**Kick-off: sprue picker arm for injection moulding presses**

Our customers are dealers and press builders who fit auxiliaries to new presses of 50 to 150 t before delivery. They want an arm that takes the cold sprue and runner from the open mould and drops it into a granulator beside the press. Today an operator opens the guard, or the sprue falls among the parts. We plan 300 a year. It sells against plain, low-priced pickers, so cost matters a great deal. Processes and suppliers are open.

**What it must fit**
- The top of the fixed platen: four M10 holes on 114 x 90 mm, the front row 20 mm behind the mould face.
- Shop air at 0.5 to 0.6 MPa and 230 V.
- The press's 24 V interlock: the mould may close only when the arm is clear.
- 1.3 m of free height above the platen.

**What it must do**
- Carry 0.5 kg on sprues of 8 to 12 mm, with the runner's weight up to 100 mm off the sprue.
- Grip up to 240 mm below the platen's top, and clear that top by 120 mm when raised.
- Travel at least 80 mm along the press axis to reach the sprue and draw it out. The place where it enters must adjust to the mould.
- Let go at least 500 mm to the side, with the release height adjustable over 300 mm, and turn the runner a quarter turn so that it enters the throat edge on.
- Spend no more than 1.5 s in the mould, and 6.5 s on a whole cycle.

**Living with it**
- Three million picks a year, in warm air with oil mist and plastic dust. Worn parts are changed on the press.
- A raised arm stays up if air or power fails.
- For mould changes one person moves it aside without unbolting it from the platen, and brings it back to its place.
- No more than 35 kg, for two people to lift.

---

## What the brief asks of the motions

Five powered motions follow: down and up, along the press, out to the side, a quarter turn and a grip. A sixth, by hand, clears the mould space. Every powered axis only runs between two ends, so adjustable stops can replace position control.

I budget 1.9 kg for the sliding arm, 5.1 kg for all that moves along the press with the payload, and 11 kg for all that moves sideways.

## Sideways: swing or traverse

| Choice | Taken | Rejected, and why |
|---|---|---|
| Sideways | Hinge above the platen | Beam: 500 mm of travel needs a rail overhanging the press by as much, with 5 kg running along it |
| Power | Air cylinders | Servo axes: five motors and drives for moves that only have two ends |
| Vertical | One 500 mm cylinder | Telescopic arm: saves height, but the single stage stands 1.12 m above the platen, inside 1.3 m |
| Guiding | Separate 20 mm tube | The cylinder's own 8 mm rod: 15 N at 515 mm bends it 16 mm |

The swing axis lies 461 mm above the platen and parallel to the press axis. Hanging plumb, the innermost jaw notch reaches 732 mm from it, or 271 mm below the platen's top. Raised, the tips are 299 mm from it and clear the platen by 162 mm.

## Setting the drop without losing plumb

A 40 x 100 mm cylinder turns the arm through a slotted lever. The slot is an arc about the cylinder's tail pivot, with the shut cylinder's length as its radius. Moving the pin therefore changes the swing from 55 to 92° while the arm always returns to plumb. At 55° the sprue is let go 600 mm out and 41 mm above the platen's level; at 90°, 732 mm out and 461 mm up.

## What each axis needs and gets, at 0.5 MPa

| Axis | Needs | Gets |
|---|---|---|
| Swing, arm level | under 18 N m (2.4 kg x 9.81 x 0.75 m) | 38 N m (628 N x 60 mm) |
| Swing, near plumb | almost no weight to lift | 18 N m (528 N x 35 mm) |
| Kick | 5.1 kg to accelerate | 206 N forward, 245 N back |
| Stroke | 24 N of weight | 132 N lifting (20 bore, 8 rod) |
| Wrist | 0.49 N m (0.5 kg at 100 mm) | 0.72 N m (100 N x 7.2 mm) |

The swing shaft runs in two 6205 bearings with centres 75 mm apart. Stopping the descent takes about 9 J over 24 mm, so 375 N acts 300 mm out. With 110 N of weight, the 25 mm shaft sees 485 N x 255 mm / 1,534 mm³ = 81 MPa. With the kick set 90 mm further forward, the same load at 345 mm gives 109 MPa. The fillet at its shoulder is R1, the most that the bearing's corner clears. A notch factor of about 2 there makes 109 MPa some 220, near C45's endurance limit, so the shaft's fatigue has to be worked out.

## The kick frame

The carriage slides on two 20 mm shafts, 152 mm apart, with two ball bushings on one and one on the other. Two aluminium side rails tie the front plate to the rear arm. In the direction of the descent shock a rail is about twice as stiff as a shaft, at a quarter of its mass.

The kick cylinder sits in a bracket clamped to one shaft by a hand lever. An absorber in that bracket and another in a pinch block set the two ends of the 100 mm kick. Both lie 31 mm from the rod's line, so a stop at 290 N loads a bushing with up to 290 x 31 / 42 = 214 N.

## Stopping 2 m/s

At 2 m/s the arm and payload carry 4.8 J. The air adds 1.8 J over the short absorber on the way up, and air and weight add 4.3 J over the long one on the way down. The absorbers are therefore ordered for more than 10 J a stroke. Kick and stroke end on stops of their own with 1 mm of absorber travel left, so that no absorber bottoms.

An end plate joins guide tube and piston rod 40 mm apart, which also keeps the tube from turning.

## Gripping

A 20 mm piston spreads the tails of two jaws through toggle links. The jaws open 20 mm at the tips, and a spring opens them. Each jaw has a link on either side of the piston's tongue, so nothing twists the piston. By estimate, at 0.5 MPa the jaws press an 8 mm sprue with 50 to 60 N each, and a 12 mm one with about 35 N.

## Mould changes

The column turns 90° on a mushroom-headed hub. Four M8 screws pull a ring up under the head. A gap of 0.2 mm between ring and flange makes the ring grip the head before the faces meet. A sprung pin finds either end position.

## When air or power fails

A spring pushes a pin out below the raised end plate; air withdraws it only for a stroke. Swing, stroke, wrist and grip have closed-centre valves, and the kick goes limp. The stop contacts cut the supply to all coils and to the press permits. The mould permit also needs the arm-up or the swung-out switch.

## Materials and processes at 300 a year

| Pieces | Material | Process, and what it asks |
|---|---|---|
| Foot, post, flanges, column | S235 | Laser-cut plate and sawn tube, welded; flanges and cap start at 15 mm and are faced to 12 after welding |
| Hub, swing shaft | C45 | Turned |
| Carriage, bearing support | A356 | Sand cast, 1.5° draft or more, each bearing bore finished in one pass; the carriage would need a 6.3 kg billet |
| Swing arm, front plate, stops | 6061 | Milled, seats in one set-up |
| Side rails | 6063 | Extruded; about 240 m a year from one hollow-section die |
| Kick shafts, guide tube | hardened shaft steel | Bought ground, sawn, tapped |
| Wrist and gripper bodies | 6061 | Milled; the bores need hard anodising, but the model has the wrist's body only black anodised and the gripper's bare |
| Jaws; links | 7075; wear steel | Milled; laser-cut and reamed |
| Housings | sheet steel | Laser-cut and bent |

The other cylinders, absorbers, bearings, valves, sensors and fittings are bought.

## Air and wires to a moving arm

A 25 mm conduit runs from the valve housing to the carriage. Wrist and gripper lines go on in a wrapped bundle to the arm's tail and down inside the guide tube. These lines part at unions and plugs behind the carriage, so the length that flexes with the arm is changed without opening the housing.

## Assembly and service

1. Weld and face pedestal and column. Lay on the ring, screw down the hub and set the column over it.
2. Fit the swing bearing, valve housing, lever and swing cylinder.
3. Build the kick frame, slide on rear stop, carriage and kick drive, and close it with the front plate.
4. Pinch the end plate on the guide tube before the wrist goes on, because the wrist's screws bridge the plate's slit.
5. Slide in the arm, fit stop block, lock and gripper, then wire, and set the stops with the air off.

Absorbers unscrew from their blocks and from the carriage, and circlips release the bushings.

## Check against the brief

| Target | Verdict |
|---|---|
| Platen holes, air, 230 V | Met: 114 x 90 mm, 20 mm behind the mould face; forces reckoned at 0.5 MPa; 230 V supply built in |
| Interlock | To be tested; the arm-up or swung-out switch must close before the mould permit can |
| Height 1.3 m | Met: 1.12 m |
| 0.5 kg on 8 to 12 mm sprues | To be tested; a 12 mm sprue needs a gentler kick, rise and descent |
| Runner 100 mm off the sprue | Not met: the wrist has 0.72 against 0.49 N m, but friction on an 8 mm sprue resists only 0.13 N m (2 x 0.3 x 55 N x 4 mm), so the jaws' points would have to hold the other 0.36 N m. The gripper head needs a fork, set to each mould, that straddles the runner and also steadies the sprue's foot: the quarter turn stands the sprue nearly upright, and the weight then tips it in jaws that resist 0.44 N m at most (55 N x 8 mm of width). The fork's reach, angle and clamp, and how the runner falls free of it, have to be worked out; then grip and release are to be tested |
| Grip 240 mm down, clear by 120 | Met: 271 and 162 mm |
| 80 mm along the press | Met: 100 mm |
| Adjustable entry | Met: the bracket can move 90 mm forward before its absorber meets the front plate; hose slack to be tested |
| Release 500 mm out, 300 mm of height | Met at full descent: 600 mm at the least, 420 mm; the same stop sets the depth in the mould, so a shallow mould needs a wider swing to reach 500 mm. With the sprue less than 112 mm below the platen's top, that leaves under 300 mm of height (461 + 112 = 573 mm of reach, swung 61 to 92°); does the buyer have such presses? |
| Quarter turn | Not met: the wrist turns 90° about the arm, but with the arm swung 55 to 92° that lays the runner within 35° of flat. With the wrist left unturned, the runner stays upright and enters edge on, and the swing alone turns it 55 to 92° in its own plane. If the throat needs a full quarter turn at every setting, a wrist that turns about an axis along the press has to be designed |
| 1.5 s in the mould, 6.5 s in all | To be tested; planned 1.25 and 5.5 s |
| Three million picks a year, in oil mist and dust | To be tested |
| Worn parts changed on the press | To be tested; the kick bushings need the front plate off |
| Raised arm stays up | Met; it can settle 15 mm on to the pin, and clears the platen by 147 mm even if the swing sinks to plumb |
| Moved aside by one person | Not shown: four screws and a pin free it, but once turned, the valve housing still reaches 60 mm past the mould face (130 - 70 mm), and the kick frame 57 mm with the arm plumb. The crane's way past them and the conduit must be laid out |
| Back in its place | To be tested: the index pin has 0.2 mm of play in its hole |
| 35 kg | Met by estimate: 30 kg |
| Low price | Not costed; needs quotes for 300 a year |

The weak spots are my own trade-offs, and stay open:

- At a friction of 0.3, a 12 mm sprue holds against about 21 N along its axis (2 x 0.3 x 35 N), less than the 24 N that a full-force kick back asks for (0.5 kg x 48 m/s²). Heavy runners need a slower kick. They also need a slower descent over the granulator: stopping 0.5 kg from 2 m/s in 24 mm pulls it towards the tips with 42 N, against a hold of about 30 N by estimate. Their descent is therefore throttled to 1.5 m/s, which pulls with 23 N (0.5 kg x 47 m/s²). The loaded rise stops in 14 mm, and from 2 m/s that drives the runner up the jaws with 71 N (0.5 kg x 143 m/s²). It must slow to 1.2 m/s, for 26 N and about 0.1 s more in the mould.
- At full reach the arm is slender. A sharp kick can leave the tips swinging by some millimetres, and can load a guide bushing with about 600 N for a moment (1.5 kg x 48 m/s² x 650 mm / 78 mm). The bushing's static rating is about 1,370 N; the tips' swing is to be measured, and the kick throttled to suit.
- An arm stopped in mid-stroke is held by trapped air alone, and will creep. If a tube is pulled, it can come down on a fitter's hands with 212 N (314 mm² x 0.6 MPa + 24 N), so the main cylinder needs a spring-applied rod lock that holds more than that and can brake the arm from 2 m/s, because a stop in mid-stroke closes it at once; the length and weight it adds have to be worked out.
- When the arm swings out, its tail sweeps 0.65 m to the other side, which the guard must allow for. That guard is a fence round the whole sweep on both sides of the press, with its door switch in series with the press's stop contact. The manual makes it part of the fitting, and no arm runs without it; it costs money and floor space.

Open points, not yet in the model that follows:

- Release waits for five: holding the arm without air, keeping the runner from turning or tipping, bringing it edge on to the throat, working out the swing shaft's fatigue, and laying out the crane's way past the turned picker.
- The answer on shallow moulds can come later.

design.py (build123d, millimetres) builds the pieces and their assembly, and ends with product, the parts list, where each made piece names the folder of its shop programs. Part 1 of 4:

FILE: design.py
"""Air-driven swing-arm sprue picker for an injection moulding press.

Frames: the pedestal stands on z = 0 and the mould lies toward -y. On the swinging head, X runs along the arm toward
the gripper, Y across it and Z along the swing axis toward the mould.
"""
from functools import cache
from math import acos, atan2, cos, degrees, hypot, pi, radians, sin, tan

from build123d import *


PX, NX, PY, NY, PZ, NZ = (1, 0, 0), (-1, 0, 0), (0, 1, 0), (0, -1, 0), (0, 0, 1), (0, 0, -1)
ORIGIN, CUT, SIDES = (0, 0, 0), Mode.SUBTRACT, (1, -1)


def polar(radius, angle):
    return radius * cos(radians(angle)), radius * sin(radians(angle))


def corners(width, height):
    return [(sx * width / 2, sy * height / 2) for sx in SIDES for sy in SIDES]


# Threads and fasteners
G18 = 9.73  # G1/8 pipe thread
PITCH = {3: 0.5, 4: 0.7, 5: 0.8, 6: 1, 8: 1.25, G18: 0.907, 10: 1.5, 12: 1.75, 14: 1.5, 16: 1.5, 18: 1, 20: 1.5, 22: 1.5, 25: 1.5}
FINE = 1.25  # pitch of the M10 and M12 rod ends
CLEAR = {3: 3.4, 4: 4.5, 5: 5.5, 6: 6.6, 8: 9, 10: 11}
CAP_HEAD = {3: (5.5, 2.5), 4: (7, 3), 5: (8.5, 4), 6: (10, 5), 8: (13, 6), 10: (16, 8)}  # ISO 4762: head, key
LEAD, SLIT, DRAFT, CAST_STOCK, SPOT_FACE = 0.5, 1.5, 1.5, 2.5, 20
THROTTLE_H = 12.5  # of a speed controller's tube above its port
PRESS, BEARING_FIT, SLIP = 0.02, 0.01, 0.02  # holes under size for dowels and for outer rings; over size for ground shafting

# Pedestal and swivel
FOOT_W, FOOT_FRONT, FOOT_BACK, FOOT_T, FOOT_CORNER = 140, -70, 90, 15, (25, 35)
FOOT_RELIEF = (60, 2.5)  # under the middle, so that the foot bears beside its bolts
FOOT_HOLES = [(s * 57, y) for s in SIDES for y in (-50, 40)]  # for four M10 in the fixed platen
TUBE, TUBE_WALL, TUBE_R = 90, 5, 10
FACE = TUBE / 2
FLANGE_D, FLANGE_T, LOWER_Z, UPPER_Z = 134, 12, 98, 118.7
FLANGE_PLATE, RING_PLATE = 15, 10  # what flanges, cap and ring are faced from
RING_T, RING_Z, RING_BORE = 8, 110.5, 80.6
HUB_Z, HUB_H, HUB_PILOT, HUB_HEAD, HUB_RECESS, HUB_SINK = LOWER_Z + FLANGE_T, 14.7, 30, 94, 6, 8.5
HUB_STEPS = [(HUB_PILOT - 0.05, -4, 0, LEAD, 0), (80, 0, RING_Z + RING_T - HUB_Z), (HUB_HEAD - 0.1, RING_Z + RING_T - HUB_Z, HUB_H, 0, LEAD)]
HUB_SCREWS = [polar(25, a) for a in range(0, 360, 90)]
CLAMP_SCREWS, CLAMP_WASHER = corners(114, 24), 5
SWIVEL, STOP_R, STOP_ANGLE, STOP_D, STOP_SLOT = 90, 32, 45, 8, 8.6  # dowel in a quarter slot
INDEX_R, INDEX_HOLE, INDEX_DEPTH, INDEX_LIFT, INDEX_EYE = 57, 10.2, 4, 5, 39
INDEX_BOLT, INDEX_SPRING = 8.2, 21
INDEX_PIN_STEPS = [(10, 0, INDEX_BOLT, 1, 0), (6, INDEX_BOLT, 42, 0, LEAD)]
INDEX_BOSS_STEPS, INDEX_BOSS_BORE = [(14, -11.5, -3, 1, 0), (11.7, -3, 0), (20, 0, 11, 1.5, 1)], (9, 16, 6.2)  # its foot is relieved for the column's weld
COLUMN_Z, CAP_Z, CAP_W, CAP_T = UPPER_Z + FLANGE_T, 405, 126, 12
WELD_LEG = 3  # also the bevel under the cap's front and rear edges, which lie flush with the column
CAP_WINDOW = 64  # the loom is led round its corner in the column through here

# Swing bearing and drive
AXIS_Z, SWING, SWING_MOST = 461, 67, 90
SUPPORT_D, SUPPORT_BASE, SUPPORT_SEAT = 70, CAP_Z + CAP_T - AXIS_Z, -32
SUPPORT_SCREWS, BEARING, BEARING_Z, BEARING_GROOVE = corners(108, 56), (25, 52, 15), 30, (55, 2.15)  # 6205
BEARING_LAND, BEARING_CORNER = 33.6, 1  # of the inner ring; the shaft's shoulder has the radius that this corner clears
SHAFT_FACE, SHAFT_PILOT, SHAFT_DOWEL = 60, 25, (22, 0)
SHAFT_SCREWS = [polar(22, a) for a in range(45, 360, 90)]
SHAFT_STEPS = [(20, -82, -72, 1, 0), (17.7, -72, -68.5), (21.98, -68.5, -44.5, LEAD, 0), (25.01, -44.5, -BEARING_Z, LEAD, 0),
               (25.01, -BEARING_Z, FACE), (32, FACE, 48), (60, 48, SHAFT_FACE), (SHAFT_PILOT - 0.03, SHAFT_FACE, 65, 0, LEAD)]
KEY_W, KEY_L, KEY_FLOOR, KEY_TOP = 6, 14, 7.5, 13.8  # DIN 6885
LEVER_Z, LEVER_T, LEVER_BORE, LEVER_HUB, LEVER_W = -69, 15, 22, 44, 30
SLOT_FROM, SLOT_TO, SLOT_SET = 9.8, 21.5, 10.1  # lean of the shut cylinder; the pin's place sets the swing, from 92 down to 55 degrees
SLOT_W, NUT_SLOT, NUT_CORNERS = 12.5, (18.5, 8), 0.8
LEVER_PIN_STEPS = [(12, -18, -3.5, 1.2, 0), (9.4, -3.5, 0), (22, 0, 6), (15, 6, 7), (11.96, 7, 23.2), (8, 23.2, 24.25), (11.96, 24.25, 27, 0, LEAD)]
LEVER_PIN_FLATS = 19
TAIL, DRIVE_Y = (-21, 144), 84  # x and z of the cylinder's tail pivot; y of its plane
TAIL_BOSS_STEPS, TAIL_HOLE, TAIL_THREAD = [(11.8, -5, 0, LEAD, 0), (20, 0, DRIVE_Y - 8 - FACE, 0, 1)], 12, 20
SWING_CLOSED, SWING_STROKE, SWING_PORTS, SWING_SWITCHES, SWING_CAP = 252.5, 100, (29, 179), (56, 154), 47

# Kick frame
SPAN, KICK_D, KICK = 76, 20, 100
WING_W, WING_TIP, WING_CROWN, RAIL_CROWN = 46, 127.5, 3.5, 2.5
REAR_T, REAR_W, REAR_BOSS, REAR_SEAT, REAR_SINK = 25, 40, 72, 12, 9
FRONT_Z, FRONT_T, FRONT_SEAT, FRONT_SINK, FRONT_EDGE = 490, 20, 3, 10.5, 1  # length of the frame
BOW_OUT, BOW_IN, THROAT, NOTCH_R = 36, 19, 39, 17.5
KICK_SHAFT_Z, KICK_THREAD = SHAFT_FACE + REAR_T - REAR_SEAT, 22
KICK_SHAFT_L = FRONT_Z + FRONT_SEAT - KICK_SHAFT_Z
RAIL_Y, RAIL_H, RAIL_WALL, RAIL_L = 97, 19, 2, FRONT_Z - SHAFT_FACE - REAR_T - 0.4  # short, so that the front plate seats on the shafts
RAIL_PORTS, RAIL_THREAD, RAIL_DOWEL = [(s * 15, 11) for s in SIDES], 14, 10
RAIL_HOLES = [(x, s * (RAIL_Y + y)) for s in SIDES for x, y in RAIL_PORTS]
DAMPER_L, DAMPER_CAP, DAMPER_NUT, DAMPER_STROKE, LONG_STROKE, LONG_REACH = 66, 8, 7, 15, 25, 46
RESERVE = 1  # of an absorber's stroke, and of the kick cylinder's at each end, when the axis is on its stop
KICK_STROKE, KICK_CAP, KICK_BOLTS = KICK + 2 * RESERVE, 31, corners(16.5, 16.5)
KICK_ROD, KICK_BODY, KICK_TIP, KICK_TIP_THREAD = (-34, -70), 69 + KICK_STROKE, 40, 22  # the standard rod end of a 25 bore: M10 x 1.25
KICK_PORTS, KICK_NUT, FLOATING = (12, KICK_BODY - 12), 5, (24, 30, 17, 9)  # floating joint: across, long, stud, socket
BLOCK_T, BRACKET_HALF, BRACKET_PINCH, COLLAR = 20, 14, 14.5, (19, 23)
KICK_DAMPER_R, KICK_DAMPER_ANGLE, KICK_STOP_W, KICK_STOP_PINCH = 27, 112, 30, 15  # both absorbers lie beside the rod
BRACKET_ROD, BRACKET_DAMPER = (KICK_ROD[0], KICK_ROD[1] + SPAN), polar(KICK_DAMPER_R, KICK_DAMPER_ANGLE)
KICK_DAMPER = (BRACKET_DAMPER[0], BRACKET_DAMPER[1] - SPAN)

# Carriage
ARM_Z, CARRIAGE_HALF, CARRIAGE_TOP, CARRIAGE_BOTTOM, WEB = 300, 64, 61, -67, 11
GUIDE_BARREL, CYLINDER_BARREL, KICK_BOSS, LONG_BOSS, SHORT_BOSS, EAR_HALF = 44, 37, 43, 46, 25, 8
BRACKET_Z, UPPER_PAD_Y, EAR_SEAT = ARM_Z + SHORT_BOSS + COLLAR[1] + DAMPER_NUT, 51, 26
CYLINDER_Y, DAMPER_Y, CYLINDER_BORE, CYLINDER_SEAT, MAIN_PORT = -40, 40, 28.5, 56, 47
STOP_PIN_Y, STOP_PIN_L = 22.5, DAMPER_NUT + LONG_REACH + DAMPER_CAP - LONG_STROKE + RESERVE  # ends the descent
BUSHING, GUIDE_GAP, CLIP_GROOVE = (20, 32, 42), 36, (33.7, 1.3)  # LM20UU; DIN 472
WINDOWS = [(-55, DAMPER_Y), (50, DAMPER_Y), (-43, CYLINDER_Y + 2)]  # inner ends of the sight slots
WINDOW_W, WINDOW_FLOOR, PORT_WAY, DAMPER_MOUTH = 8, 5, 16, 20
LOCK_SCREWS, BLOCK_SCREWS = [(41, 0), (54, 0)], [(-51, s * 5) for s in SIDES]  # x, z on the carriage's top edge
GLAND_BLOCK, PLATE_T, PLATE_SCREW_Z = (18, 14, 22), 3, 5.5
GLAND_Y, GLAND_SCREW_Y, CONDUIT_Y, CONDUIT_SCREW_Y = 88, 67, -86, -60
MAIN_BODY, MAIN_STROKE, MAIN_BARREL, TUBE_Z = 591, 500, 25, 16.6
MAIN_NOSE, MAIN_COVER, MAIN_TIP, MAIN_TIP_THREAD = (22, 20), 27, 56, 32  # ISO 6432, 20 bore, with the rod's thread ordered 12 longer
TIES = [x + s * 4 for x in (-461, -366, -274, -174, -78) for s in SIDES]
LOCK_PLATE, LOCK_T, LOCK_X, LOCK_LIFT, LOCK_BODY = (34, 134, 29), 5, 121, 10, 42
LOCK_PORT, LOCK_ELBOW_LEAN = (0, 12, 9), 55  # on the rear face, under the piston, so that air draws the pin
LOCK_BOLTS, SENSOR_X, SENSOR_BOLTS = [(s * 8, s * 7.5) for s in SIDES], 96, [(s * 6.5, -s * 8.5) for s in SIDES]

# Sliding arm
GUIDE_D, GUIDE_BORE, GUIDE_TAIL, GUIDE_THREAD = 20, 14, -598, 12
GUIDE_NOSE, GUIDE_GROOVE = 3, (19, 1.3)  # DIN 471 circlip beyond the end plate
STOP_X, STOP_T, STOP_W, STOP_PINCH, STOP_SINK = -551, 12, 34, -15, 5.5
END_X, END_T, END_PINCH, END_EAR, END_SINK, END_COUNTERBORE, STRIKER_H = 104, 12, -15.5, 14, 4.5, 7.5, 10
RISE, DESCENT = DAMPER_STROKE - RESERVE, -(STOP_X + STOP_T) - CARRIAGE_HALF - STOP_PIN_L
ELBOW_R, ELBOW_TILT, ELBOW_NECK = 28, 66, 6

# Wrist
WRIST_X, WRIST_LEG, WRIST_L, WRIST_HALF, WRIST_WINDOW = END_X + END_T, 24, 56, 28, 18
WRIST_FRONT, WRIST_BACK, LEG_BACK = 14, -26.5, -10.5
WRIST_SCREWS = [(s * 23, y) for s in SIDES for y in (-4.5, 8.5)]
RACK_Y, RACK_Z, RACK_BORE, RACK_D, RACK_HALF, RACK_SEAL, RACK_SPIGOT = -12.5, 40, 16, 15.94, 12.7, 2.9, 5
MODULE, TEETH, BACKLASH, PINION_W, PINION_FLAT = 0.8, 18, 0.08, 10, 4
PITCH_R = MODULE * TEETH / 2
RACK_TRAVEL, RACK_PITCH_LINE = PITCH_R * pi / 2, -RACK_Y - PITCH_R
RACK_GAPS = [RACK_TRAVEL / 2 + (k + 0.5) * pi * MODULE for k in range(-7, 2)]
RACK_STEPS = [(RACK_D, -RACK_HALF, RACK_HALF)]
WRIST_PISTON_STEPS = [(RACK_SPIGOT + 0.025, -5, 0, LEAD, 0), (RACK_D, 0, RACK_SEAL - 1.3), (12.7, RACK_SEAL - 1.3, RACK_SEAL + 1.3), (RACK_D, RACK_SEAL + 1.3, 6.65, 0, LEAD)]
WRIST_BEARING, WRIST_BEARING_Z, WRIST_GROOVE = (10, 19, 5), 11, (20, 1.1)  # 6800; snap ring SB 19
PINION_WASHER = (10.1, 12.8, 2)  # keeps the gripper and the clip off the outer rings
PINION_STEPS = [(9.97, -21, -19.05, LEAD, 0), (8, -19.05, -18), (10.01, -18, -11), (12, -11, -PINION_W / 2), (MODULE * (TEETH + 2), -PINION_W / 2, PINION_W / 2),
                (12, PINION_W / 2, 11), (10.01, 11, 16), (9.97, 17, 36.5, 0, LEAD)]
WRIST_CAP, WRIST_CAP_T, WRIST_SPIGOT, WRIST_CAP_SCREWS, CAP_SEAL = 28, 5, 3, corners(21, 21), (20, 1.15)
BUMPER, BUMPER_SINK = (6, 12, 2), 1.5
GUIDE_PLATE = WRIST_X - GUIDE_TAIL
GUIDE_STEPS = [(GUIDE_D, 0, GUIDE_PLATE, LEAD, 0), (GUIDE_GROOVE[0], GUIDE_PLATE, GUIDE_PLATE + GUIDE_GROOVE[1]), (GUIDE_D, GUIDE_PLATE + GUIDE_GROOVE[1], GUIDE_PLATE + GUIDE_NOSE, 0, 0.3)]

# Gripper
GRIP_X, GRIP_W, GRIP_L, GRIP_CLAMP, GRIP_SPLIT, GRIP_BORE, GRIP_FLOOR, GRIP_PORT, GRIP_STROKE = 174, 25, 69, 19, 3.7, 20, 37, 32, 6
GRIP_CAP_T, GRIP_CAP_SCREWS = 6, [(s * 8.5, z) for s in SIDES for z in (5, 14)]
GROOVE_X, GROOVE_W, GROOVE_DEPTH, SWITCH_SCREW = 5.5, 3, 1.5, 25
HEAD_X, HEAD_T, HEAD_SPIGOT, HEAD_SCREWS, TONGUE_T, TONGUE_END = GRIP_X + GRIP_L, 4, 2, corners(19, 19), 8.4, 13
VENT, VENT_Y, SWITCH_SETTING = 1.5, 7.8, 4
CHEEK_T, CHEEK_L, CHEEK_SCREWS, CHEEK_NOTCH = 2, 44, [(5.5, s * 8) for s in SIDES], (2, 6.5)
LINK_T, LINK_PLAY, PIN_PLAY, PIN_LEAD = 1.5, 0.05, 0.05, 0.3
ROD_PIN_X, PISTON_X, PISTON_TONGUE = 265.5, GRIP_X + GRIP_FLOOR + GRIP_STROKE, (2, 44.5)
INNER_LINK = PISTON_TONGUE[0] / 2 + LINK_PLAY
LINK_Z = (INNER_LINK, -INNER_LINK - 2 * LINK_T - LINK_PLAY)  # a jaw's two links straddle its tail and the tongue, so that nothing twists the piston
PIVOT, JAW_TAIL, JAW_T, JAW_L, JAW_STEP = (284, 6), (-13, 5), 8, 29, -7.5
TAIL_FACES = (JAW_T / 2 + LINK_Z[1] + LINK_T + 2 * LINK_PLAY, JAW_T / 2 + LINK_Z[0] - 2 * LINK_PLAY)
NOTCHES = [(2.8, 1.3, (10, 15, 20)), (1.6, 0.7, (24, 27))]  # radius, depth and places: deep for thick sprues, fine at the tip
CROSS_CUTS, CROSS_DEPTH = [k * JAW_T / 3 for k in range(4)], 1.1  # vees along the jaw leave three rows of points
PISTON_STEPS = [(19.92, 0, 3.7, LEAD, 0), (16.5, 3.7, 6.3), (19.92, 6.3, 10), (5.95, 10, 51.5, 0, LEAD)]
KNUCKLE = (PIVOT[0] + JAW_TAIL[0], PIVOT[1] + JAW_TAIL[1])
LINK_L, LINK_ANGLE = hypot(KNUCKLE[0] - ROD_PIN_X, KNUCKLE[1]), degrees(atan2(KNUCKLE[1], KNUCKLE[0] - ROD_PIN_X))

# Valve housing behind the column: x and z from its lower edge
SHEET, HOUSING_Z, HOUSING_DEPTH, BEVEL = 1.5, 259, 110, 12
HOUSING = [(-74, 0), (-98, 0), (-130, 42), (-130, 186), (-113, 216), (-73, 236), (FACE, 236)]
PANEL_SCREWS, PILLARS = [(s * 24, z) for s in SIDES for z in (20, 130)], [(-88, 16), (-106, 186), (-38, 224)]
MANIFOLD_STUDS, PANEL_WAY, SHAFT_WAY, WIRE_WAY = [(x, z) for x in (-96, -41) for z in (44, 166)], (-16, 103), 40, 18
VALVE_Z = {name: 57 + 16 * k for k, name in enumerate(("dump", "swing", "stroke", "kick", "wrist", "grip", "lock"))}
VALVE_PORTS, VALVE_TOP = (-92, -74), 65
MANIFOLD_ENDS, SUPPLY_PORT, EXHAUST_PORT, CONDUIT_DEPTH = (49, 161), (-53, 9), (-59, 25), 87
REGULATOR, REGULATOR_T, REGULATOR_SCREWS = (-71, 86, 210), 3, [(14, 197), (28, 197)]

# Electric box beside the column: y and z from its lower edge
BOX_Z, BOX_H, BOX_DEPTH, BOX_HALF, TRAY_HALF, LIP = 214, 186, 41, FACE, 41.5, 20
LID_EDGE, GASKET = -1, (40, 3)  # foam tape in the lid's sides, squeezed a third by the tray's edges
BOX_SCREWS, BOX_WAY, EARTH_STUDS, LID_STUD = [(20, 76), (20, 120), (-21, 58)], (24, 155), [(31, 30), (5, 158)], (33, 42)
LID_SCREWS = [(s * 25, z) for s in SIDES for z in (12.5, BOX_H - 12.5)]
BOARD, BOARD_AT, BOARD_HOLES, STANDOFF = (36, 140, 1.6), (-21.5, 94), [*corners(28, 132), (-14, 22), (14, -26)], 6
SUPPLY_SIZE, SUPPLY_AT, SUPPLY_HOLES, SUPPLY_MOUTH = (39.5, 91, 28.5), (20, 97.5), [(15.5, 41.5), (-15.5, -41.5)], 38  # mains terminals below, 24 V above
STANDOFFS = [(centre[0] + y, centre[1] + z) for centre, holes in ((BOARD_AT, BOARD_HOLES), (SUPPLY_AT, SUPPLY_HOLES)) for y, z in holes]
PRESS_GLAND, PENDANT_SOCKET, MAINS_GLAND = (21, -27), (21, 0), (24, 29)  # x, y
MAINS_SWITCH = (14, 35)  # low on the lid, away from the swing lever
PARTITION, PARTITION_X = [(40, SHEET), (13.5, SHEET), (13.5, 16), (-2.3, 25), (-2.3, 70)], (2 * SHEET, 38.5)  # walls off the mains corner
PLUGS = {"supply": (0, 64), "valves": (2, 30), "sensors": (-5, 38), "press": (0, -58), "pendant": (-12, -4)}  # on the board

# In-line unions and plugs behind the carriage and in the valve housing
UNION, COUPLING = (10, 32), (8, 26)
UNION_X, COUPLING_X, ACROSS_Y, ACROSS_Z = (-35, -47, -59), (-24, -14), 8, -30
LOOM_X, SWITCH_LOOM, LOOM_Y, LOOM_Z = (-27, -17), [(-3, 101), (-3, 111)], (12, 68), 146


def slot_point(lean):
    """The lever's slot is an arc about the cylinder's tail, so the arm swings in to plumb at every setting."""
    return Vector(AXIS_Z - TAIL[1], TAIL[0]) + Vector(polar(SWING_CLOSED, 180 - lean))


# Frames
HEAD = Pos(0, 0, AXIS_Z) * Rot(90, 0, 0) * Rot(0, 0, SWING - 90)
ARM = HEAD * Pos(0, 0, ARM_Z)
VALVES = Pos(0, FACE, HOUSING_Z)
BOX = Pos(FACE, 0, BOX_Z)
LEVER_PIN = HEAD * Pos(slot_point(SLOT_SET)) * Pos(0, 0, LEVER_Z) * Rot(0, 0, 90 - SLOT_SET)
DRIVE_RUN = (LEVER_PIN.position.X - TAIL[0], LEVER_PIN.position.Z - TAIL[1])
DRIVE_L = hypot(*DRIVE_RUN)
DRIVE = Pos(TAIL[0], DRIVE_Y, TAIL[1]) * Rot(0, degrees(atan2(*DRIVE_RUN)), 0)


# ---------------------------------------------------------------- features

def at(point, way=PZ, x=None):
    """A place whose Z points along way."""
    return Plane(origin=point, x_dir=x or (PY if way[0] else PX), z_dir=way).location


def along(x, y=0):
    """A place on the arm whose Z points to the gripper and whose Y points to the mould."""
    return ARM * at((x, y, 0), PX)


def block(x0, x1, y0, y1, z0, z1, mode=Mode.ADD):
    with Locations((x0, y0, z0)):
        Box(x1 - x0, y1 - y0, z1 - z0, align=Align.MIN, mode=mode)


def rod(d, length, way=PZ, *points, mode=Mode.ADD):
    with Locations(*[at(p, way) for p in points or [ORIGIN]]):
        Cylinder(d / 2, length, align=(Align.CENTER, Align.CENTER, Align.MIN), mode=mode)


def outline(points, plane=Plane.XY, radius=0):
    turning = sum(a[0] * b[1] - a[1] * b[0] for a, b in zip(points, [*points[1:], points[0]]))
    with BuildSketch(plane) as sketch:
        Polygon(*(points if turning > 0 else points[::-1]), align=None)
        if radius:
            fillet(sketch.vertices(), radius)
    return sketch.sketch


def half_section(points):
    """The sketch that a round piece is revolved from: (diameter, z) at each corner."""
    return outline([(d / 2, z) for d, z in points], Plane.XZ)


def step_corners(steps):
    """(diameter, z) along a shaft of steps (diameter, from, to, chamfer at from, chamfer at to)."""
    points = []
    for d, z0, z1, *leads in steps:
        first, last = leads or (0, 0)
        points += [(d - 2 * first, z0), (d, z0 + first), (d, z1 - last), (d - 2 * last, z1)]
    return list(dict.fromkeys(points))


def stepped(steps, bore=0):
    return half_section([(bore, steps[0][1]), *step_corners(steps), (bore, steps[-1][2])])


def hexagon(flats, z=0):
    with BuildSketch(Plane.XY.offset(z)) as sketch:
        RegularPolygon(flats / 2, 6, major_radius=False)
    return sketch.sketch


def pear(a, ra, b, rb):
    """Two circles and what lies between their tangents."""
    heading, spread = degrees(atan2(b[1] - a[1], b[0] - a[0])), degrees(acos((ra - rb) / hypot(b[0] - a[0], b[1] - a[1])))
    on = lambda centre, r, angle: Vector(centre) + Vector(polar(r, heading + angle))
    with BuildSketch() as sketch:
        with BuildLine():
            ThreePointArc(on(a, ra, spread), on(a, ra, 180), on(a, ra, -spread))
            Line(on(a, ra, -spread), on(b, rb, -spread))
            ThreePointArc(on(b, rb, -spread), on(b, rb, 0), on(b, rb, spread))
            Line(on(b, rb, spread), on(a, ra, spread))
        make_face()
    return sketch.sketch


def folded(points, thickness, plane, side):
    """The section of a strip bent along its outer corners, with an inside radius of one thickness."""
    with BuildSketch() as sketch:
        with BuildLine():
            FilletPolyline(*points, radius=2 * thickness)
            offset(amount=thickness, side=side)
        make_face()
    return plane * sketch.sketch


def sink(section, way, points):
    with Locations(*[at(p, way) for p in points]):
        add(Solid.revolve(half_section(list(dict.fromkeys(section))).face(), 360, Axis.Z), mode=CUT)


def hole(d, depth, way, *points, lead=0):
    """Flat-bottomed or through holes in a face that looks along way."""
    sink([(0, 0), (d + 2 * lead, 0), (d, -lead), (d, -depth), (0, -depth)], way, points)


def tapped(d, depth, way, *points):
    """Blind threads, drilled two pitches deeper."""
    core, drilled = round(d - PITCH[d] + 0.001, 1), depth + 2 * PITCH[d]
    sink([(0, 0), (d, 0), (d, -depth), (core, -depth), (core, -drilled), (0, -drilled - core / 2 * tan(radians(20)))], way, points)


def level(points, z):
    return [(x, y, z) for x, y in points]


def pinch(size, reach, way, point):
    """The holes of a pinch screw that enters at point: clear to the slit, tapped beyond it."""
    hole(size, 2 * reach, way, point)
    hole(CLEAR[size], reach, way, point)


# ---------------------------------------------------------------- pedestal and swivel

def make_foot():
    half, (dx, dy) = FOOT_W / 2, FOOT_CORNER
    with BuildPart() as foot:
        extrude(outline([(-half, FOOT_FRONT), (half, FOOT_FRONT), (half, FOOT_BACK - dy), (half - dx, FOOT_BACK), (dx - half, FOOT_BACK), (-half, FOOT_BACK - dy)], radius=4), FOOT_T)
        hole(CLEAR[10], FOOT_T, PZ, *level(FOOT_HOLES, FOOT_T))
        block(-FOOT_RELIEF[0] / 2, FOOT_RELIEF[0] / 2, FOOT_FRONT, FOOT_BACK, 0, FOOT_RELIEF[1], CUT)
    return foot.part


def tube_section():
    with BuildSketch() as section:
        RectangleRounded(TUBE, TUBE, TUBE_R)
        RectangleRounded(TUBE - 2 * TUBE_WALL, TUBE - 2 * TUBE_WALL, TUBE_R - TUBE_WALL, mode=CUT)
    return section.sketch


def make_post():
    with BuildPart() as post:
        extrude(tube_section(), LOWER_Z - FOOT_T)
    return post.part


def make_lower_flange():
    with BuildPart() as flange:
        rod(FLANGE_D, FLANGE_T)
        hole(HUB_PILOT, FLANGE_T, PZ, (0, 0, FLANGE_T), lead=LEAD)
        hole(8, FLANGE_T, PZ, *level(HUB_SCREWS, FLANGE_T))
        hole(INDEX_HOLE, INDEX_DEPTH, PZ, *level([polar(INDEX_R, a - 90) for a in (0, SWIVEL)], FLANGE_T))
    return flange.part


def make_swivel_hub():
    with BuildPart() as hub:
        revolve(stepped(HUB_STEPS))
        hole(CLEAR[8], HUB_H, PZ, *level(HUB_SCREWS, HUB_H))
        hole(14, HUB_SINK, PZ, *level(HUB_SCREWS, HUB_H))
        hole(STOP_D - PRESS, HUB_H, PZ, (*polar(STOP_R, STOP_ANGLE), HUB_H))
    return hub.part


def make_clamp_ring():
    with BuildPart() as ring:
        revolve(stepped([(FLANGE_D, 0, RING_T)], RING_BORE))
        hole(8, RING_T, PZ, *level(CLAMP_SCREWS, RING_T))
        hole(INDEX_HOLE, RING_T, PZ, (0, -INDEX_R, RING_T))
    return ring.part


def make_upper_flange():
    with BuildPart() as flange:
        rod(FLANGE_D, FLANGE_T)
        hole(HUB_HEAD, HUB_RECESS, NZ, ORIGIN, lead=LEAD)
        hole(CLEAR[8], FLANGE_T, NZ, *level(CLAMP_SCREWS, 0))
        hole(14, FLANGE_T, NZ, (0, -INDEX_R, 0))
        with BuildSketch():
            SlotArc(Edge.make_three_point_arc(*[polar(STOP_R, STOP_ANGLE - k * SWIVEL / 2) for k in range(3)]), STOP_SLOT)
        extrude(amount=FLANGE_T, mode=CUT)
    return flange.part


def make_index_boss():
    bore, depth, stem = INDEX_BOSS_BORE
    with BuildPart() as boss:
        revolve(stepped(INDEX_BOSS_STEPS, stem))
        hole(bore, depth, NZ, (0, 0, INDEX_BOSS_STEPS[0][1]))
    return boss.part


def make_index_pin():
    with BuildPart() as pin:
        revolve(stepped(INDEX_PIN_STEPS))
        hole(2.2, 6, PX, (3, 0, INDEX_EYE))
    return pin.part


def column_holes():
    """(diameter, tapped, face, place) of each hole in the column's walls."""
    rear = lambda x, z: (PY, (x, FACE, z - COLUMN_Z))
    side = lambda way, y, z: (way, (way[0] * FACE, y, z - COLUMN_Z))
    return [(TAIL_HOLE, False, *rear(*TAIL)), (WIRE_WAY, False, *rear(PANEL_WAY[0], HOUSING_Z + PANEL_WAY[1])),
            *[(5, True, *rear(x, HOUSING_Z + z)) for x, z in PANEL_SCREWS],
            (WIRE_WAY, False, *side(PX, BOX_WAY[0], BOX_Z + BOX_WAY[1])), *[(5, True, *side(PX, y, BOX_Z + z)) for y, z in BOX_SCREWS],
            *[(5, True, *side(NX, y, z)) for y, z in REGULATOR_SCREWS]]


def make_column():
    with BuildPart() as column:
        extrude(tube_section(), CAP_Z - COLUMN_Z)
        for d, _, way, point in column_holes():
            hole(d, TUBE_WALL, way, point)
    return column.part


def make_column_cap():
    with BuildPart() as cap:
        with BuildSketch():
            RectangleRounded(CAP_W, TUBE, 6)
            RectangleRounded(CAP_WINDOW, CAP_WINDOW, 10, mode=CUT)
        extrude(amount=CAP_T)
        for s in SIDES:
            extrude(outline([(s * FACE, 0), (s * FACE, WELD_LEG), (s * (FACE - WELD_LEG), 0)], Plane.YZ), CAP_W / 2, both=True, mode=CUT)
        hole(8, CAP_T, PZ, *level(SUPPORT_SCREWS, CAP_T))
    return cap.part


def make_tail_boss():
    with BuildPart() as boss:
        revolve(stepped(TAIL_BOSS_STEPS))
        tapped(10, TAIL_THREAD, PZ, (0, 0, TAIL_BOSS_STEPS[-1][2]))
    return boss.part


# ---------------------------------------------------------------- swing joint

def support_casting():
    """The bearing support as poured, parted across the middle of its barrel."""
    with BuildPart() as casting:
        with BuildSketch() as section:
            with BuildLine():
                r, base, seat = SUPPORT_D / 2, SUPPORT_BASE - CAST_STOCK - 1, SUPPORT_SEAT + 2.5
                FilletPolyline((-r, 0), (-r, seat), (-CAP_W / 2, seat), (-CAP_W / 2, base), (CAP_W / 2, base), (CAP_W / 2, seat), (r, seat), (r, 0), radius=5)
                ThreePointArc((r, 0), (0, r), (-r, 0))
            make_face()
        for way in (PZ, NZ):
            extrude(section.sketch, FACE + CAST_STOCK, dir=way, taper=DRAFT)
    return casting.part


def make_bearing_support():
    with BuildPart() as support:
        add(support_casting())
        block(-CAP_W, CAP_W, SUPPORT_BASE, SUPPORT_D, -FACE, FACE, Mode.INTERSECT)
        for s in SIDES:
            hole(BEARING[1] - BEARING_FIT, FACE, (0, 0, s), (0, 0, s * FACE), lead=LEAD)
            hole(*BEARING_GROOVE, (0, 0, s), (0, 0, s * BEARING_Z))  # DIN 472 groove
        hole(SPOT_FACE, 4, PY, *[(x, SUPPORT_SEAT + 4, z) for x, z in SUPPORT_SCREWS])
        hole(CLEAR[8], SUPPORT_SEAT - SUPPORT_BASE, PY, *[(x, SUPPORT_SEAT, z) for x, z in SUPPORT_SCREWS])
    return support.part


def make_swing_shaft():
    with BuildPart() as shaft:
        revolve(stepped(SHAFT_STEPS))
        fillet(shaft.edges().filter_by(GeomType.CIRCLE).filter_by_position(Axis.Z, FACE - LEAD, FACE + LEAD).sort_by(SortBy.RADIUS)[0], BEARING_CORNER)
        hole(8, 12, PZ, *level(SHAFT_SCREWS, SHAFT_FACE))
        hole(6 - PRESS, 12, PZ, (*SHAFT_DOWEL, SHAFT_FACE))
        with BuildSketch(Plane.YZ.offset(KEY_FLOOR)):
            with Locations((0, LEVER_Z + LEVER_T / 2)):
                SlotCenterToCenter(KEY_L, KEY_W, rotation=90)
        extrude(amount=KEY_W, mode=CUT)
    return shaft.part


def sleeve(bore, d, length):
    with BuildPart() as tube:
        revolve(stepped([(d, 0, length)], bore))
    return tube.part


BEARING_SPACER, LEVER_SPACER, GUIDE_SPACER = (26, 32, 2 * BEARING_Z), (22.2, 32, -FACE - LEVER_Z - LEVER_T), (25, 31.8, GUIDE_GAP)


def make_bearing_spacer():
    return sleeve(*BEARING_SPACER)


def make_lever_spacer():
    return sleeve(*LEVER_SPACER)


def make_guide_spacer():
    return sleeve(*GUIDE_SPACER)


def make_swing_lever():
    knee = slot_point(SLOT_FROM)
    slot = lambda over: Edge.make_three_point_arc(*map(slot_point, (SLOT_FROM - over, (SLOT_FROM + SLOT_TO) / 2, SLOT_TO + over)))
    with BuildPart() as lever:
        with BuildSketch() as blank:
            add(pear((0, 0), LEVER_HUB / 2, (knee.X, knee.Y), LEVER_W / 2))
            SlotArc(slot(0), LEVER_W)
            fillet(blank.vertices().sort_by_distance(knee + Vector(polar(LEVER_W / 2, 140)))[0], 15)
        extrude(amount=LEVER_T)
        hole(LEVER_BORE, LEVER_T, PZ, (0, 0, LEVER_T), lead=LEAD)
        block(0, KEY_TOP, -KEY_W / 2, KEY_W / 2, 0, LEVER_T, CUT)
        for width, depth, over in ((SLOT_W, LEVER_T, 0), (*NUT_SLOT, NUT_CORNERS)):
            with BuildSketch(Plane.XY.offset(LEVER_T)):
                SlotArc(slot(over), width)
            extrude(amount=-depth, mode=CUT)
    return lever.part


def make_lever_pin():
    with BuildPart() as pin:
        revolve(stepped(LEVER_PIN_STEPS))
        block(-20, 20, -LEVER_PIN_FLATS / 2, LEVER_PIN_FLATS / 2, -30, 30, Mode.INTERSECT)
    return pin.part


# ---------------------------------------------------------------- kick frame

def wings(width, tip, crown):
    """The bar with crowned ends that both end plates of the kick frame start from."""
    with BuildSketch() as sketch:
        with BuildLine():
            for s in SIDES:
                ThreePointArc((s * width / 2, s * (tip - crown)), (0, s * tip), (-s * width / 2, s * (tip - crown)))
                Line((-s * width / 2, s * (tip - crown)), (-s * width / 2, -s * (tip - crown)))
        make_face()
        fillet(sketch.vertices(), 3)
    return sketch.sketch


def make_swing_arm():
    shafts = [(0, s * SPAN) for s in SIDES]
    with BuildPart() as arm:
        with BuildSketch() as blank:
            add(wings(REAR_W, RAIL_Y + RAIL_H, RAIL_CROWN))
            Circle(REAR_BOSS / 2)
            fillet([v for v in blank.vertices() if 1 < abs(v.Y) < REAR_BOSS / 2], 20)
        extrude(amount=REAR_T)
        hole(SHAFT_PILOT, REAR_T, NZ, ORIGIN, lead=LEAD)
        hole(6.05, REAR_T, NZ, (*SHAFT_DOWEL, 0))
        hole(CLEAR[8], REAR_T, PZ, *level(SHAFT_SCREWS, REAR_T))
        hole(14, REAR_SINK, PZ, *level(SHAFT_SCREWS, REAR_T))
        hole(KICK_D + SLIP, REAR_SEAT, PZ, *level(shafts, REAR_T), lead=LEAD)
        hole(CLEAR[10], REAR_T, PZ, *level(shafts, REAR_T))
        hole(CLEAR[5], REAR_T, PZ, *level(RAIL_HOLES, REAR_T))
    return arm.part


def make_front_plate():
    shafts, half = [(0, s * SPAN) for s in SIDES], WING_W / 2
    with BuildPart() as plate:
        with BuildSketch() as blank:
            add(wings(WING_W, WING_TIP, WING_CROWN))
            with BuildLine():
                ThreePointArc((half, -44), (BOW_OUT, 0), (half, 44))
                Line((half, 44), (half, -44))
            make_face()
            with BuildLine():
                ThreePointArc((9, -THROAT), (BOW_IN, 0), (9, THROAT))
                Polyline((9, THROAT), (-WING_W, THROAT), (-WING_W, -THROAT), (9, -THROAT))
            make_face(mode=CUT)
            with Locations(*[(KICK_ROD[0], s * KICK_ROD[1]) for s in SIDES]):  # the kick cylinder fits either side
                Circle(NOTCH_R, mode=CUT)
            fillet([v for v in blank.vertices() if v.X > half - 1 and THROAT < abs(v.Y) < SPAN], 30)
            fillet([v for v in blank.vertices() if v.X < 10 and abs(v.Y) < 100], 9)
        extrude(amount=FRONT_T)
        chamfer(plate.edges().group_by(Axis.Z)[-1], FRONT_EDGE)
        hole(KICK_D + SLIP, FRONT_SEAT, NZ, *level(shafts, 0), lead=LEAD)
        hole(5.1, 7, NZ, *level(RAIL_HOLES, 0))
        hole(CLEAR[10], FRONT_T, PZ, *level(shafts, FRONT_T))
        hole(17.5, FRONT_SINK, PZ, *level(shafts, FRONT_T))
    return plate.part


def make_kick_shaft():
    with BuildPart() as shaft:
        revolve(stepped([(KICK_D, 0, KICK_SHAFT_L, LEAD, LEAD)]))
        tapped(10, KICK_THREAD, NZ, ORIGIN)
        tapped(10, KICK_THREAD, PZ, (0, 0, KICK_SHAFT_L))
    return shaft.part


def rail_section():
    with BuildSketch() as section:
        for inset, mode in ((0, Mode.ADD), (RAIL_WALL, CUT)):
            half, top = REAR_W / 2 - inset, RAIL_H - inset
            with BuildLine():
                ThreePointArc((half, top - RAIL_CROWN), (0, top), (-half, top - RAIL_CROWN))
                Polyline((-half, top - RAIL_CROWN), (-half, 0), (half, 0), (half, top - RAIL_CROWN))
            make_face(mode=mode)
        with Locations(*[(x, y + 0.5) for x, y in RAIL_PORTS]):
            RectangleRounded(8.6, 9.6, 1)
        fillet([v for v in section.vertices() if abs(v.X) > REAR_W / 2 - 0.1 and v.Y > 1], 3)
        with Locations(*RAIL_PORTS):
            Circle(2.1, mode=CUT)
    return section.sketch


def make_side_rail():
    with BuildPart() as rail:
        extrude(rail_section(), RAIL_L)
        hole(5, RAIL_THREAD, NZ, *level(RAIL_PORTS, 0))
        hole(5 - PRESS, RAIL_DOWEL + 1, PZ, *level(RAIL_PORTS, RAIL_L))
    return rail.part


def make_kick_bracket():
    (x, y), half, (u, v) = BRACKET_ROD, BRACKET_HALF, BRACKET_DAMPER
    with BuildPart() as bracket:
        extrude(outline([(x - 15, y - 15), (x + 15, y - 15), (x + 22, -half), (23, -half), (23, half), (u + 12, half), (u + 12, v + 12),
                         (u - 11, v + 12), (x + 8, y + 15), (x - 15, y + 15)], radius=6), BLOCK_T)
        hole(14, BLOCK_T, PZ, (u, v, BLOCK_T))  # M14 x 1.5
        hole(KICK_D + SLIP, BLOCK_T, PZ, (0, 0, BLOCK_T), lead=LEAD)
        hole(14 + SLIP, BLOCK_T, PZ, (x, y, BLOCK_T), lead=LEAD)
        hole(CLEAR[5], BLOCK_T, PZ, *[(x + dx, y + dy, BLOCK_T) for dx, dy in KICK_BOLTS])
        block(0, 30, -SLIT / 2, SLIT / 2, 0, BLOCK_T, CUT)
        pinch(6, half, PY, (BRACKET_PINCH, half, BLOCK_T / 2))
    return bracket.part


def make_kick_stop():
    half, damper = KICK_STOP_W / 2, -KICK_DAMPER_R
    with BuildPart() as stop:
        with BuildSketch() as blank:
            add(outline([(-half, damper - 12), (half, damper - 12), (half, 22), (-half, 22)]))
            fillet(blank.vertices().group_by(Axis.Y)[0], 12)
            fillet(blank.vertices().group_by(Axis.Y)[-1], 2)
        extrude(amount=BLOCK_T)
        hole(KICK_D + SLIP, BLOCK_T, PZ, (0, 0, BLOCK_T), lead=LEAD)
        hole(14, BLOCK_T, PZ, (0, damper, BLOCK_T))
        block(-SLIT / 2, SLIT / 2, 0, 30, 0, BLOCK_T, CUT)
        pinch(5, half, NX, (-half, KICK_STOP_PINCH, BLOCK_T / 2))
    return stop.part


# ---------------------------------------------------------------- carriage

@cache
def carriage_casting():
    """The carriage as poured, parted in the plane of the arm."""
    top, reach, lean = CARRIAGE_TOP + CAST_STOCK, CARRIAGE_HALF + CAST_STOCK, WEB * tan(radians(2 * DRAFT))
    with BuildPart() as casting:
        with BuildSketch(Plane.YZ) as section:
            Polygon((top, 0), (top - lean, WEB), (CARRIAGE_BOTTOM + lean, WEB), (CARRIAGE_BOTTOM, 0), align=None)
            Circle(GUIDE_BARREL / 2)
            with Locations((CYLINDER_Y, 0)):
                Circle(CYLINDER_BARREL / 2)
            with Locations((CYLINDER_Y / 2, 0)):
                Rectangle(-CYLINDER_Y, 2 * WEB + 6)
            Rectangle(200, 50, align=(Align.CENTER, Align.MAX), mode=CUT)
            fillet([v for v in section.vertices() if WEB - 1 < v.Y < WEB + 4], 3)
        extrude(amount=reach + 1, both=True)
        extrude(outline([(reach, 80), (-reach, 80), (-reach, -80), (reach, -80)]), 30, taper=DRAFT, mode=Mode.INTERSECT)
        web = casting.part
        long_boss = extrude(pear((0, SPAN), KICK_BOSS / 2 + 1, (0, UPPER_PAD_Y), 10), LONG_BOSS + CAST_STOCK, dir=PZ, taper=DRAFT)
        short_boss = extrude(pear((0, -SPAN), KICK_BOSS / 2 + 0.5, KICK_DAMPER, 11.5), SHORT_BOSS + CAST_STOCK, dir=PZ, taper=DRAFT)
        # an ear for the kick rod on either side
        ears = [extrude(pear((-12, s * 66), 16, (KICK_ROD[0], -s * KICK_ROD[1]), 9.5), EAR_HALF + 1.5, dir=PZ, taper=2 * DRAFT) for s in SIDES]
        fillet(new_edges(web, long_boss, short_boss, *ears, combined=casting.part), 2.5)
        mirror(about=Plane.XY)
    return casting.part


def make_carriage():
    half, (_, seat, length), (groove, width) = CARRIAGE_HALF, BUSHING, CLIP_GROOVE
    with BuildPart() as carriage:
        add(carriage_casting())
        block(-half, half, -110, 110, -LONG_BOSS, LONG_BOSS, Mode.INTERSECT)
        block(-half, GLAND_BLOCK[0] - half + 0.5, CARRIAGE_TOP, 70, -15, 15, CUT)
        block(LOCK_PLATE[0] - 1, half, CARRIAGE_TOP, 70, -15, 15, CUT)
        for s in SIDES:
            block(-30, 30, -110, -30, *sorted((s * SHORT_BOSS, s * LONG_BOSS)), CUT)
            for y, end, clip in ((SPAN, LONG_BOSS, length), (-SPAN, SHORT_BOSS, length / 2)):
                hole(seat, end, (0, 0, s), (0, y, s * end), lead=LEAD)
                hole(groove, width, (0, 0, s), (0, y, s * (clip + width)))
            hole(seat, half, (s, 0, 0), (s * half, 0, 0), lead=LEAD)
            hole(groove, width, (s, 0, 0), (s * (GUIDE_GAP / 2 + length + width), 0, 0))
            hole(14, half, (s, 0, 0), (s * half, DAMPER_Y, 0))
            hole(14.5, DAMPER_MOUTH, (s, 0, 0), (s * half, DAMPER_Y, 0))
        hole(EAR_SEAT, SHORT_BOSS, PZ, (*KICK_ROD, EAR_HALF + SHORT_BOSS))
        hole(10, 2 * WEB, PZ, *[(KICK_ROD[0], s * KICK_ROD[1], WEB) for s in SIDES])  # M10 x 1.25
        hole(CYLINDER_BORE, half + CYLINDER_SEAT, NX, (-half, CYLINDER_Y, 0), lead=LEAD)
        hole(MAIN_NOSE[0] + 0.2, half, PX, (half, CYLINDER_Y, 0))
        hole(PORT_WAY, 20, PZ, (MAIN_PORT, CYLINDER_Y, WINDOW_FLOOR + 20))
        with BuildSketch(Plane.XY.offset(WINDOW_FLOOR)):
            for x, y in WINDOWS:
                SlotCenterPoint((half * x / abs(x), y), (x, y), WINDOW_W)
        extrude(amount=20, mode=CUT)
        tapped(5, 8.5, PY, *[(x, CARRIAGE_TOP, z) for x, z in LOCK_SCREWS])
        tapped(4, 7.5, PY, *[(x, CARRIAGE_TOP, z) for x, z in BLOCK_SCREWS])
        tapped(4, 9, NX, *[(-half, CONDUIT_SCREW_Y, s * PLATE_SCREW_Z) for s in SIDES])
        tapped(6, 12, NX, (-half, STOP_PIN_Y, 0))
    return carriage.part


def make_gland_block():
    length, height, width = GLAND_BLOCK
    with BuildPart() as mount:
        block(0, length, 0, height, -width / 2, width / 2)
        hole(CLEAR[4], height, PY, *[(x + CARRIAGE_HALF, height, z) for x, z in BLOCK_SCREWS])
        tapped(4, 6.5, NX, *[(0, GLAND_SCREW_Y - CARRIAGE_TOP, s * PLATE_SCREW_Z) for s in SIDES])
    return mount.part


def gland_plate(thread, screws, width):
    """A plate with a gland's hole at its origin and two screw holes at x = screws."""
    with BuildPart() as plate:
        extrude(outline([(-width / 2, -width / 2), (8, -width / 2), (screws + 5.5, -12), (screws + 5.5, 12), (8, width / 2), (-width / 2, width / 2)], radius=3), PLATE_T)
        hole(thread + 0.4, PLATE_T, NZ, ORIGIN)
        hole(CLEAR[4], PLATE_T, NZ, *[(screws, s * PLATE_SCREW_Z, 0) for s in SIDES])
    return plate.part


def make_gland_plate():
    return gland_plate(16, GLAND_Y - GLAND_SCREW_Y, 26)


def make_conduit_plate():
    return gland_plate(25, CONDUIT_SCREW_Y - CONDUIT_Y, 35)


def make_lock_bracket():
    start, end, width = LOCK_PLATE
    with BuildPart() as bracket:
        extrude(outline([(x - LOCK_X, y) for x, y in ((start, -width / 2), (end, -width / 2), (end, width / 2), (start, width / 2))], radius=2), LOCK_T)
        hole(CLEAR[5], LOCK_T, NZ, *[(x - LOCK_X, z, 0) for x, z in LOCK_SCREWS])
        hole(8.2, LOCK_T, NZ, ORIGIN)
        hole(CLEAR[4], LOCK_T, NZ, *level(LOCK_BOLTS, 0))
        hole(14.2, LOCK_T, NZ, (SENSOR_X - LOCK_X, 0, 0))
        hole(3, LOCK_T, NZ, *[(SENSOR_X - LOCK_X + x, y, 0) for x, y in SENSOR_BOLTS])
    return bracket.part


# ---------------------------------------------------------------- sliding arm

def make_guide_tube():
    with BuildPart() as tube:
        revolve(stepped(GUIDE_STEPS, GUIDE_BORE))
        hole(16, GUIDE_THREAD, NZ, ORIGIN)
        hole(16 - PITCH[16], GUIDE_THREAD + 3, NZ, ORIGIN)
    return tube.part


def make_stop_block():
    half = STOP_W / 2
    with BuildPart() as stop:
        extrude(outline([(-22, -half), (48, -half), (48, half), (-22, half)], radius=1), STOP_T)
        hole(GUIDE_D + SLIP, STOP_T, PZ, (0, 0, STOP_T), lead=LEAD)
        block(-30, 0, -SLIT / 2, SLIT / 2, 0, STOP_T, CUT)
        pinch(5, half, PY, (STOP_PINCH, half, STOP_T / 2))
        hole(9, STOP_SINK, PY, (STOP_PINCH, half, STOP_T / 2))
    return stop.part


def make_end_plate():
    tip, toe, side = DAMPER_Y + 11, CYLINDER_Y - 9, WRIST_HALF + 1
    with BuildPart() as plate:
        extrude(outline([(toe, -7), (-side, LEG_BACK), (-END_EAR - 6, LEG_BACK), (-END_EAR + 2, -22), (END_EAR, -22), (END_EAR, LEG_BACK), (side, LEG_BACK), (tip, -8),
                         (tip, 8), (side, 15), (-side, 15), (toe, 7)], radius=3.5), END_T)
        hole(GUIDE_D + SLIP, END_T, NZ, ORIGIN, lead=LEAD)
        hole(8, END_T, NZ, (CYLINDER_Y, 0, 0))
        hole(6, END_T, NZ, (DAMPER_Y, 0, 0))
        hole(CLEAR[4], END_T, NZ, *level(WRIST_SCREWS, 0))
        hole(END_COUNTERBORE, END_SINK, NZ, *level(WRIST_SCREWS, 0))
        block(-SLIT / 2, SLIT / 2, -30, 0, 0, END_T, CUT)
        pinch(5, END_EAR + 5, PX, (END_EAR + 5, END_PINCH, END_T / 2))
        hole(9, 6, PX, (END_EAR + 5, END_PINCH, END_T / 2))
    return plate.part


# ---------------------------------------------------------------- wrist

def make_wrist_body():
    with BuildPart() as body:
        block(-WRIST_HALF, WRIST_HALF, WRIST_BACK, WRIST_FRONT, 0, WRIST_L)
        block(-WRIST_WINDOW, WRIST_WINDOW, WRIST_BACK, WRIST_FRONT, 0, WRIST_LEG, CUT)
        block(-WRIST_HALF, WRIST_HALF, WRIST_BACK, LEG_BACK, 0, WRIST_LEG, CUT)
        tapped(4, 10, NZ, *level(WRIST_SCREWS, 0))
        for s, z in ((-1, WRIST_LEG), (1, WRIST_L)):
            hole(WRIST_BEARING[1] - BEARING_FIT, WRIST_L - RACK_Z, (0, 0, s), (0, 0, z), lead=0.3)
            hole(*WRIST_GROOVE, (0, 0, s), (0, 0, RACK_Z + s * WRIST_BEARING_Z))
        for s in SIDES:
            hole(RACK_BORE, WRIST_HALF, (s, 0, 0), (s * (WRIST_HALF - CAP_SEAL[1]), RACK_Y, RACK_Z), lead=0.3)
            hole(*CAP_SEAL, (s, 0, 0), (s * WRIST_HALF, RACK_Y, RACK_Z))
            tapped(3, 7, (s, 0, 0), *[(s * WRIST_HALF, RACK_Y + y, RACK_Z + z) for y, z in WRIST_CAP_SCREWS])
    return body.part

def make_wrist_cap():
    with BuildPart() as cap:
        with BuildSketch():
            RectangleRounded(WRIST_CAP, WRIST_CAP, 2)
        extrude(amount=WRIST_CAP_T)
        revolve(stepped([(RACK_BORE - 0.1, -WRIST_SPIGOT, 0, 0.3, 0)]))
        hole(CLEAR[3], WRIST_CAP_T, NZ, *level(WRIST_CAP_SCREWS, 0))
        hole(5, WRIST_CAP_T + WRIST_SPIGOT, PZ, (0, 0, WRIST_CAP_T))  # M5 air port
        hole(BUMPER[1], BUMPER_SINK, NZ, (0, 0, -WRIST_SPIGOT))
    return cap.part


def make_wrist_rack():
    tip, root, slope = RACK_PITCH_LINE + MODULE, RACK_PITCH_LINE - 1.25 * MODULE, tan(radians(20))
    half_gap = lambda y: (pi * MODULE / 2 + BACKLASH) / 2 + (y - RACK_PITCH_LINE) * slope
    with BuildPart() as rack:
        revolve(stepped(RACK_STEPS, RACK_SPIGOT))
        block(-10, 10, tip, 10, -RACK_HALF, RACK_HALF, CUT)
        for z in RACK_GAPS:
            extrude(outline([(root, z - half_gap(root)), (tip, z - half_gap(tip)), (tip, z + half_gap(tip)), (root, z + half_gap(root))], Plane.YZ), 10, both=True, mode=CUT)
    return rack.part


def make_wrist_piston():
    with BuildPart() as piston:
        revolve(stepped(WRIST_PISTON_STEPS))
    return piston.part


def tooth_gaps():
    """The gaps of the pinion's 20 degree involute teeth."""
    base, root, past = PITCH_R * cos(radians(20)), PITCH_R - 1.25 * MODULE, PITCH_R + 1.1 * MODULE
    involute = lambda r: tan(acos(base / r)) - acos(base / r)
    half_gap = lambda r: degrees((pi * MODULE / 2 + BACKLASH) / 2 / PITCH_R + involute(r) - involute(PITCH_R))
    radii = [base + (past - base) * k / 5 for k in range(6)]
    with BuildSketch() as gap:
        with BuildLine():
            for s in SIDES:
                Spline(*[polar(r, s * half_gap(r)) for r in radii])
                Line(polar(root, s * half_gap(base)), polar(base, s * half_gap(base)))
            for r, angle in ((root, half_gap(base)), (past, half_gap(past))):
                ThreePointArc(polar(r, -angle), (r, 0), polar(r, angle))
        make_face()
    return [gap.face().rotate(Axis.Z, (k + 0.5) * 360 / TEETH) for k in range(TEETH)]


def make_pinion_shaft():
    with BuildPart() as shaft:
        revolve(stepped(PINION_STEPS))
        extrude(tooth_gaps(), PINION_W / 2, both=True, mode=CUT)
        block(-6, 6, PINION_FLAT, 6, GRIP_X - WRIST_X - RACK_Z, 40, CUT)
    return shaft.part
